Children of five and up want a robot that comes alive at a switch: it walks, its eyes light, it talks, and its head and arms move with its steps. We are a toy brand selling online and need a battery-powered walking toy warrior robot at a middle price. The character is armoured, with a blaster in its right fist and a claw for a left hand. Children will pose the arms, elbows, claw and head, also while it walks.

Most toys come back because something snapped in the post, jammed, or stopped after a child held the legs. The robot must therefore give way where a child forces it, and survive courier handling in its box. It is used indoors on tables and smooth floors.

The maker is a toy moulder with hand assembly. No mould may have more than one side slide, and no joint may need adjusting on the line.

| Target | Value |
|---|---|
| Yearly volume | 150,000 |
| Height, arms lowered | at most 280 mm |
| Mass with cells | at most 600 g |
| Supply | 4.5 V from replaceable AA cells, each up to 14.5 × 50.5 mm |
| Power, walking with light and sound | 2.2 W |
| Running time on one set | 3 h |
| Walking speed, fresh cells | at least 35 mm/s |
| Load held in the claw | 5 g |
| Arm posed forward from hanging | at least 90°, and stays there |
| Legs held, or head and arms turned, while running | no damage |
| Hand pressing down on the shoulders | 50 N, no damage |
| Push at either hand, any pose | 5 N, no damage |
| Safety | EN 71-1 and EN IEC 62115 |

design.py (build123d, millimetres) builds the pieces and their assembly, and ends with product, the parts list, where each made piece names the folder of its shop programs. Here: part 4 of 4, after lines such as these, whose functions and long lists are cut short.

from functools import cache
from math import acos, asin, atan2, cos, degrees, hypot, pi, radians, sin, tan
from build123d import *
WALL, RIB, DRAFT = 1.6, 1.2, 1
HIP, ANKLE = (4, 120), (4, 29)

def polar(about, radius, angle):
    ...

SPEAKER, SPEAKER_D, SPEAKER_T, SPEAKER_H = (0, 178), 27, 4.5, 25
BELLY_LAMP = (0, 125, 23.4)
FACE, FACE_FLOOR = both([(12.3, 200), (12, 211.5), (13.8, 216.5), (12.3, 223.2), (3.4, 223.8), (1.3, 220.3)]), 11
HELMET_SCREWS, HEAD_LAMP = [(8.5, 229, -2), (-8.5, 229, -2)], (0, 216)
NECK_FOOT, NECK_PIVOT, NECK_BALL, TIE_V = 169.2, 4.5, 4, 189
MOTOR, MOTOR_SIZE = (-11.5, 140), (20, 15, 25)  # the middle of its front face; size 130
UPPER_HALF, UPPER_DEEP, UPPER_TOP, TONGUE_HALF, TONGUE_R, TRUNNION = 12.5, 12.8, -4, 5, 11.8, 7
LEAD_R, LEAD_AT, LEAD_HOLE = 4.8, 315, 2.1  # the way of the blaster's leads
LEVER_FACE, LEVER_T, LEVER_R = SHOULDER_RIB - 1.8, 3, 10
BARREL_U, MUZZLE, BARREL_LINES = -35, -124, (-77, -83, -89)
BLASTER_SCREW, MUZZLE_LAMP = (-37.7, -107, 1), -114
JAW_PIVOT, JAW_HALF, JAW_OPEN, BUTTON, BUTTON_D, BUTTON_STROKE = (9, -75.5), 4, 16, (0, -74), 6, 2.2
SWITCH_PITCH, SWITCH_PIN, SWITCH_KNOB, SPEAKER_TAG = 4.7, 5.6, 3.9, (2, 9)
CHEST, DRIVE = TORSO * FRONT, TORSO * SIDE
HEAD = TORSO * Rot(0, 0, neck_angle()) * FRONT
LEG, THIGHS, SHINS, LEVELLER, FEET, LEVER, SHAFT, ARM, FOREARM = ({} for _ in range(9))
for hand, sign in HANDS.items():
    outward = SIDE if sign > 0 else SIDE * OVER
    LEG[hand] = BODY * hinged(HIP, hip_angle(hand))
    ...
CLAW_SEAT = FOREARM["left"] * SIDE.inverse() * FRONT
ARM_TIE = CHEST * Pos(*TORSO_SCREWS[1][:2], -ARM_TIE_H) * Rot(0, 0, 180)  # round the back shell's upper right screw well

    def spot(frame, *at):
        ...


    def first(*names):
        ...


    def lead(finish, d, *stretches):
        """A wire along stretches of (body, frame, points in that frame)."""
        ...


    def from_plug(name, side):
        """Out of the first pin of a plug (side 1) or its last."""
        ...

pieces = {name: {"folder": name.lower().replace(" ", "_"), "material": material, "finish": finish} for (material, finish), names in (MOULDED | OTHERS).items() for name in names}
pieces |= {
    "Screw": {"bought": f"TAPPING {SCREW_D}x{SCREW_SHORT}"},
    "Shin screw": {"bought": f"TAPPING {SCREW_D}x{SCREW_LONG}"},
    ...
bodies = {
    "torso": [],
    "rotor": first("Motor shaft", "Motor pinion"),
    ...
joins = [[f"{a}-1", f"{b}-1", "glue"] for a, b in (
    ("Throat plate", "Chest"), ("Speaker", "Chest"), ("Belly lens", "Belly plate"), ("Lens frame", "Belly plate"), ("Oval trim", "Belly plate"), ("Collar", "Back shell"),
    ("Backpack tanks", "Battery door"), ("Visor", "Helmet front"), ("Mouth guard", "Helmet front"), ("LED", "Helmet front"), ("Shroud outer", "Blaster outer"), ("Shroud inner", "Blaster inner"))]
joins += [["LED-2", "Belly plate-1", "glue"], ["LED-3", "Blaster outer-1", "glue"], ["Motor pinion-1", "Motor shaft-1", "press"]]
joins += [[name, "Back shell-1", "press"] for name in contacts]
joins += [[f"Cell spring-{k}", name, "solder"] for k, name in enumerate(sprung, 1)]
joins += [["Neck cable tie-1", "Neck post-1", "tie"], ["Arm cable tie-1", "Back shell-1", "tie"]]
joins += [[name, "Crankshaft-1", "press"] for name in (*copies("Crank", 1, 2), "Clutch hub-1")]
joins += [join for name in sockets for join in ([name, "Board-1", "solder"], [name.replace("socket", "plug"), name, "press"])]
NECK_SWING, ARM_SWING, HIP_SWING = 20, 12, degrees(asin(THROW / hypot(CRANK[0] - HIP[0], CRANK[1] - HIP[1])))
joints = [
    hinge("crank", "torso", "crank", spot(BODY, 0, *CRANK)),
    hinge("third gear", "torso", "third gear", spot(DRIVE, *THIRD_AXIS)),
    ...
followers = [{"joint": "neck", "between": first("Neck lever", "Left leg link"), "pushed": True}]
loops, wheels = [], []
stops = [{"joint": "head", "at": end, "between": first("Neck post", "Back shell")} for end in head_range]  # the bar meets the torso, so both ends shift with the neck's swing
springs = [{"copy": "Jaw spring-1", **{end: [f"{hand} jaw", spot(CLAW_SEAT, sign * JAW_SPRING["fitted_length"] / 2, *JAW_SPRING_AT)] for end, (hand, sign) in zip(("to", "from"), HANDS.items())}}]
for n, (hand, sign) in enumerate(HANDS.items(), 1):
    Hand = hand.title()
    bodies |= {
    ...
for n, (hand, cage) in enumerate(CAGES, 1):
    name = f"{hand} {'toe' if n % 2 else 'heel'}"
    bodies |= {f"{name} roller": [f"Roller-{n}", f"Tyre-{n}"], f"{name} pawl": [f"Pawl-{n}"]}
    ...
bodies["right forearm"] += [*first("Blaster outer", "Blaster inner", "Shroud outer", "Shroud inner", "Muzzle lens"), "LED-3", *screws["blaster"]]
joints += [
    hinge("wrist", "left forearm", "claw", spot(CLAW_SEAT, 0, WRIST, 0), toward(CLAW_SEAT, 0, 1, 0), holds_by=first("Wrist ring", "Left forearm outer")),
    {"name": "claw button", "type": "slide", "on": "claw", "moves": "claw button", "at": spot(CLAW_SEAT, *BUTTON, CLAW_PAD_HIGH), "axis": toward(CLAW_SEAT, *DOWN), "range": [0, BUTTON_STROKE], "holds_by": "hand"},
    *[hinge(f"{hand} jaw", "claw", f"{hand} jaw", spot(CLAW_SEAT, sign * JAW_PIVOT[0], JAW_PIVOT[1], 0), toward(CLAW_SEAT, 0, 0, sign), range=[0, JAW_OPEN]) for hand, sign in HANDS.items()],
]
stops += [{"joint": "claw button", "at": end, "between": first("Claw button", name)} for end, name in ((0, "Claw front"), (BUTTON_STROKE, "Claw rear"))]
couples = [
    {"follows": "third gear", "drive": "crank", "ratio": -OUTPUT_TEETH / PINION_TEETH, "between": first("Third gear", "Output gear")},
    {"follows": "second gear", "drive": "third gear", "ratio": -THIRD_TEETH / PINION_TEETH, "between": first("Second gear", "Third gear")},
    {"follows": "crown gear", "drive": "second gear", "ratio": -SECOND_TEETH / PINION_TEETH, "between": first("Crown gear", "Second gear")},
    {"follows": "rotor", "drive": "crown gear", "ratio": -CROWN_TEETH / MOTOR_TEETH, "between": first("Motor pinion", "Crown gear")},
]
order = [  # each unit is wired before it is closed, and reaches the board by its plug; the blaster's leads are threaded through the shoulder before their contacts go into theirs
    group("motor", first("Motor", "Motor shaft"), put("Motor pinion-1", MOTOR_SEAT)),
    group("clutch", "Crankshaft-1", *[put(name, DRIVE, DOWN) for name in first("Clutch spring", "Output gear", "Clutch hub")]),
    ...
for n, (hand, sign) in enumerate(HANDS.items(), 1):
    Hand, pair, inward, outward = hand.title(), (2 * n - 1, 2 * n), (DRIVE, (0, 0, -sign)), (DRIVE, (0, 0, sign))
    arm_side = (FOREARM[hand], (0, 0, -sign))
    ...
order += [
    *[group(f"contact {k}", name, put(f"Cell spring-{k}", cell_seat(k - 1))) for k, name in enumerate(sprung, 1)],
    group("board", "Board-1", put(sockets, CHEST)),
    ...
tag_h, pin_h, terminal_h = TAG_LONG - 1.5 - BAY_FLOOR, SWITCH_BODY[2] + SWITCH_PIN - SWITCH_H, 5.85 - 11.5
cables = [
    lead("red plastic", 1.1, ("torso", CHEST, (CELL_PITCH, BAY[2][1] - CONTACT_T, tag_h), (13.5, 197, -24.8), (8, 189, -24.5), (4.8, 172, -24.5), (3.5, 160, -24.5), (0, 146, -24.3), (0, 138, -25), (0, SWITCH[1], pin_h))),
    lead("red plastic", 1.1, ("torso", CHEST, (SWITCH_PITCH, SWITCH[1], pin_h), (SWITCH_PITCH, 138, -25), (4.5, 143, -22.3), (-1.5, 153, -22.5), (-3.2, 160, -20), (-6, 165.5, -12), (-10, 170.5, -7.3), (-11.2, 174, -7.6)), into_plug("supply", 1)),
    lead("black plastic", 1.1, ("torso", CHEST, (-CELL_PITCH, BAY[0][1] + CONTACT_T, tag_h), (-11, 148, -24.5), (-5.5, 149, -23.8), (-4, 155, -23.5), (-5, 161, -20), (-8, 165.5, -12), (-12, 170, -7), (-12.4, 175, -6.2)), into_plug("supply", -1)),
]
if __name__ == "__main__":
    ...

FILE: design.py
    for s, finish in ((1, "red plastic"), (-1, "black plastic")):
        w = 0.45 * s
        hole = polar((0, 0), LEAD_R + w, LEAD_AT)
        speaker_loop = [(10.5, 177 - w, -5), (11 + w, 179, 6), (12 + w, 185, 12), (8, 193 + w, 12.5), (-3, 195 + w, 12.5), (-11 - w, 190, 12.5), (-12 - w, 181, 13), (-5, 176.5 - w, 14), (1.5 * s, 180, 15), (s * SPEAKER_TAG[0], 186, 18)]
        cables += [
            lead(finish, 1.1, from_plug("motor", s), ("torso", CHEST, (-9.5, 183.5 - 1.2 * s, -4), (-7.5, 181.5 - s, 3), (-4.2 + 0.6 * s, 179 - s, 7.2), (2.5 * s, 174.5, 7), (2.5 * s, 170, 0.3 - terminal_h), (2.5 * s, MOTOR[1] + MOTOR_SIZE[2] + 2, -terminal_h))),
            lead(finish, 0.8, from_plug("speaker", s), ("torso", CHEST, *speaker_loop, (s * SPEAKER_TAG[0], SPEAKER[1] + SPEAKER_TAG[1], SPEAKER_H - 3.2))),
            lead(finish, 0.8, from_plug("belly", s), ("torso", CHEST, (10.5, 188.5 - w, -3), (8.5 + w, 185, 5), (7.5 + w, 177, 10), (7 + w, 172.3, 15), (5.5 + w, 168.5, 21.6), (5 + w, 160, 22.3), (5 + w, 126, 23.3), (5 + w, 120, BELLY_LAMP[2] + s),
                                                      *[(u, v, BELLY_LAMP[2] + 1.25 * s) for u, v in ((2.5, 117.8), (0, 120), (0, 121))])),
            lead(finish, 0.8, from_plug("head", s), ("torso", CHEST, (8, 181.8 - w, -9.3), (3.5, 180 - w, -8.5)), ("head", HEAD, (w, 183.5, -4.6), (w, TIE_V - 1.3, -3.92), (w, TIE_V + 1.3, -3.92), (w, 192.3, -3.8), (w, 195.5, -2.6), (w, 199, -1.5), (w, 209, -1.5), (s, 214.8, 0.3), (1.25 * s, HEAD_LAMP[1], FACE_FLOOR - WALL - 5))),
            lead(finish, 0.8, from_plug("blaster", s), ("torso", CHEST, (-13, 190 - w, -9.6), (-15 - w, 186.5, -11.5), (-15.6 - w, 184, -15), (-17.8 - w, 184.3, -18)), ("torso", ARM_TIE, (w, 4.9, -3.2), (w, 4.36, -1.2), (w, 4.34, 1.3)),
                 ("torso", CHEST, (-19.3 - w, 186, -9.5), (-18 - w, 181, -8.5), (-15, 178 - w, -6), (-13 + w, 181.5, -5), (-14.5, 185.5 - w, -3.5)),
                 ("right upper arm", SHAFT["right"], (*hole, 20), (*hole, LEVER_FACE - LEVER_T), (*hole, LEVER_FACE + 3.5), (w, 0, 45)),
                 ("right upper arm", ARM["right"], (5, 0, w), (0, UPPER_TOP, w), (2, -7.4, 1 + w), (3.4, -9.6, 2.2 + w), (3.7, -12, 3 + w), (3, -15, 4.2 + w), (0.5, -17, 5 + w)),
                 ("right forearm", FOREARM["right"], (-4.6 + w, 9.3, 0), (-2 + w, 0, 0), (-3.3 + w, -13, 0), (-4.8 + w, -21.5, 0), (-4, -29, w), (7, -32, w), (9.5, -37.5, w), (5, -42, w), (-5, -46, w), (-7.5 + w, -62, 0), (-7.9 + w, -66.3, 0), (-10.5, -69.3 - w, 0), (-20, -71 - w, 0), (-29 + w, -85, 0), (-33.4 + w, -100, 0),
                  (-34.3 + w, -107.4, 0), (BARREL_U + 1.25 * s, MUZZLE_LAMP + 4.6, 0))),
        ]

    STRIDE = 4 * (HIP[1] - ANKLE[1]) * sin(radians(HIP_SWING))
    product = {
        "name": "Android walking toy warrior robot with light and sound",
        "yearly": 150000,
        "pieces": pieces,
        "bodies": bodies,
        "joins": joins,
        "joints": joints,
        "stops": stops,
        "loops": loops,
        "couples": couples,
        "followers": followers,
        "rolls": {"along": [0, -1, 0], "wheels": wheels},
        "springs": springs,
        "drives": [{"joint": "crank", "by": first("Motor", "Motor shaft"), "rated": 0.065, "peak": 0.1, "speed": 405}],  # 1 mN m through 103.7 : 1 at 63%; the peak is the clutch's
        "tools": [{"on": "Left jaw-1", "at": spot(CLAW_SEAT, 0, -102, 0), "payload_kg": 0.005}, {"on": "Muzzle lens-1", "at": spot(FOREARM["right"], BARREL_U, MUZZLE, 0), "payload_kg": 0}],
        "cables": cables,
        "order": order,
        "show": [
            {"light": True, "seconds": 0.4},
            {"move": {"crank": 1080, "roll": 3 * STRIDE}, "seconds": 2.7, "steady": True},
            {"move": {"right shoulder.turn": 30, "right elbow": -30, "left shoulder.turn": -45, "left elbow": 45, "wrist": 90}, "seconds": 1.2},
            {"move": {"claw button": BUTTON_STROKE}, "seconds": 0.4},
            {"move": {"claw button": 0}, "seconds": 0.4},
            {"move": {"crank": 1800, "roll": 5 * STRIDE}, "seconds": 1.8, "steady": True},
        ],
        "spec": {"size": [None, None, 250], "grams": 440, "volts": 4.5, "watts": 2.2, "run_hours": 3},
    }
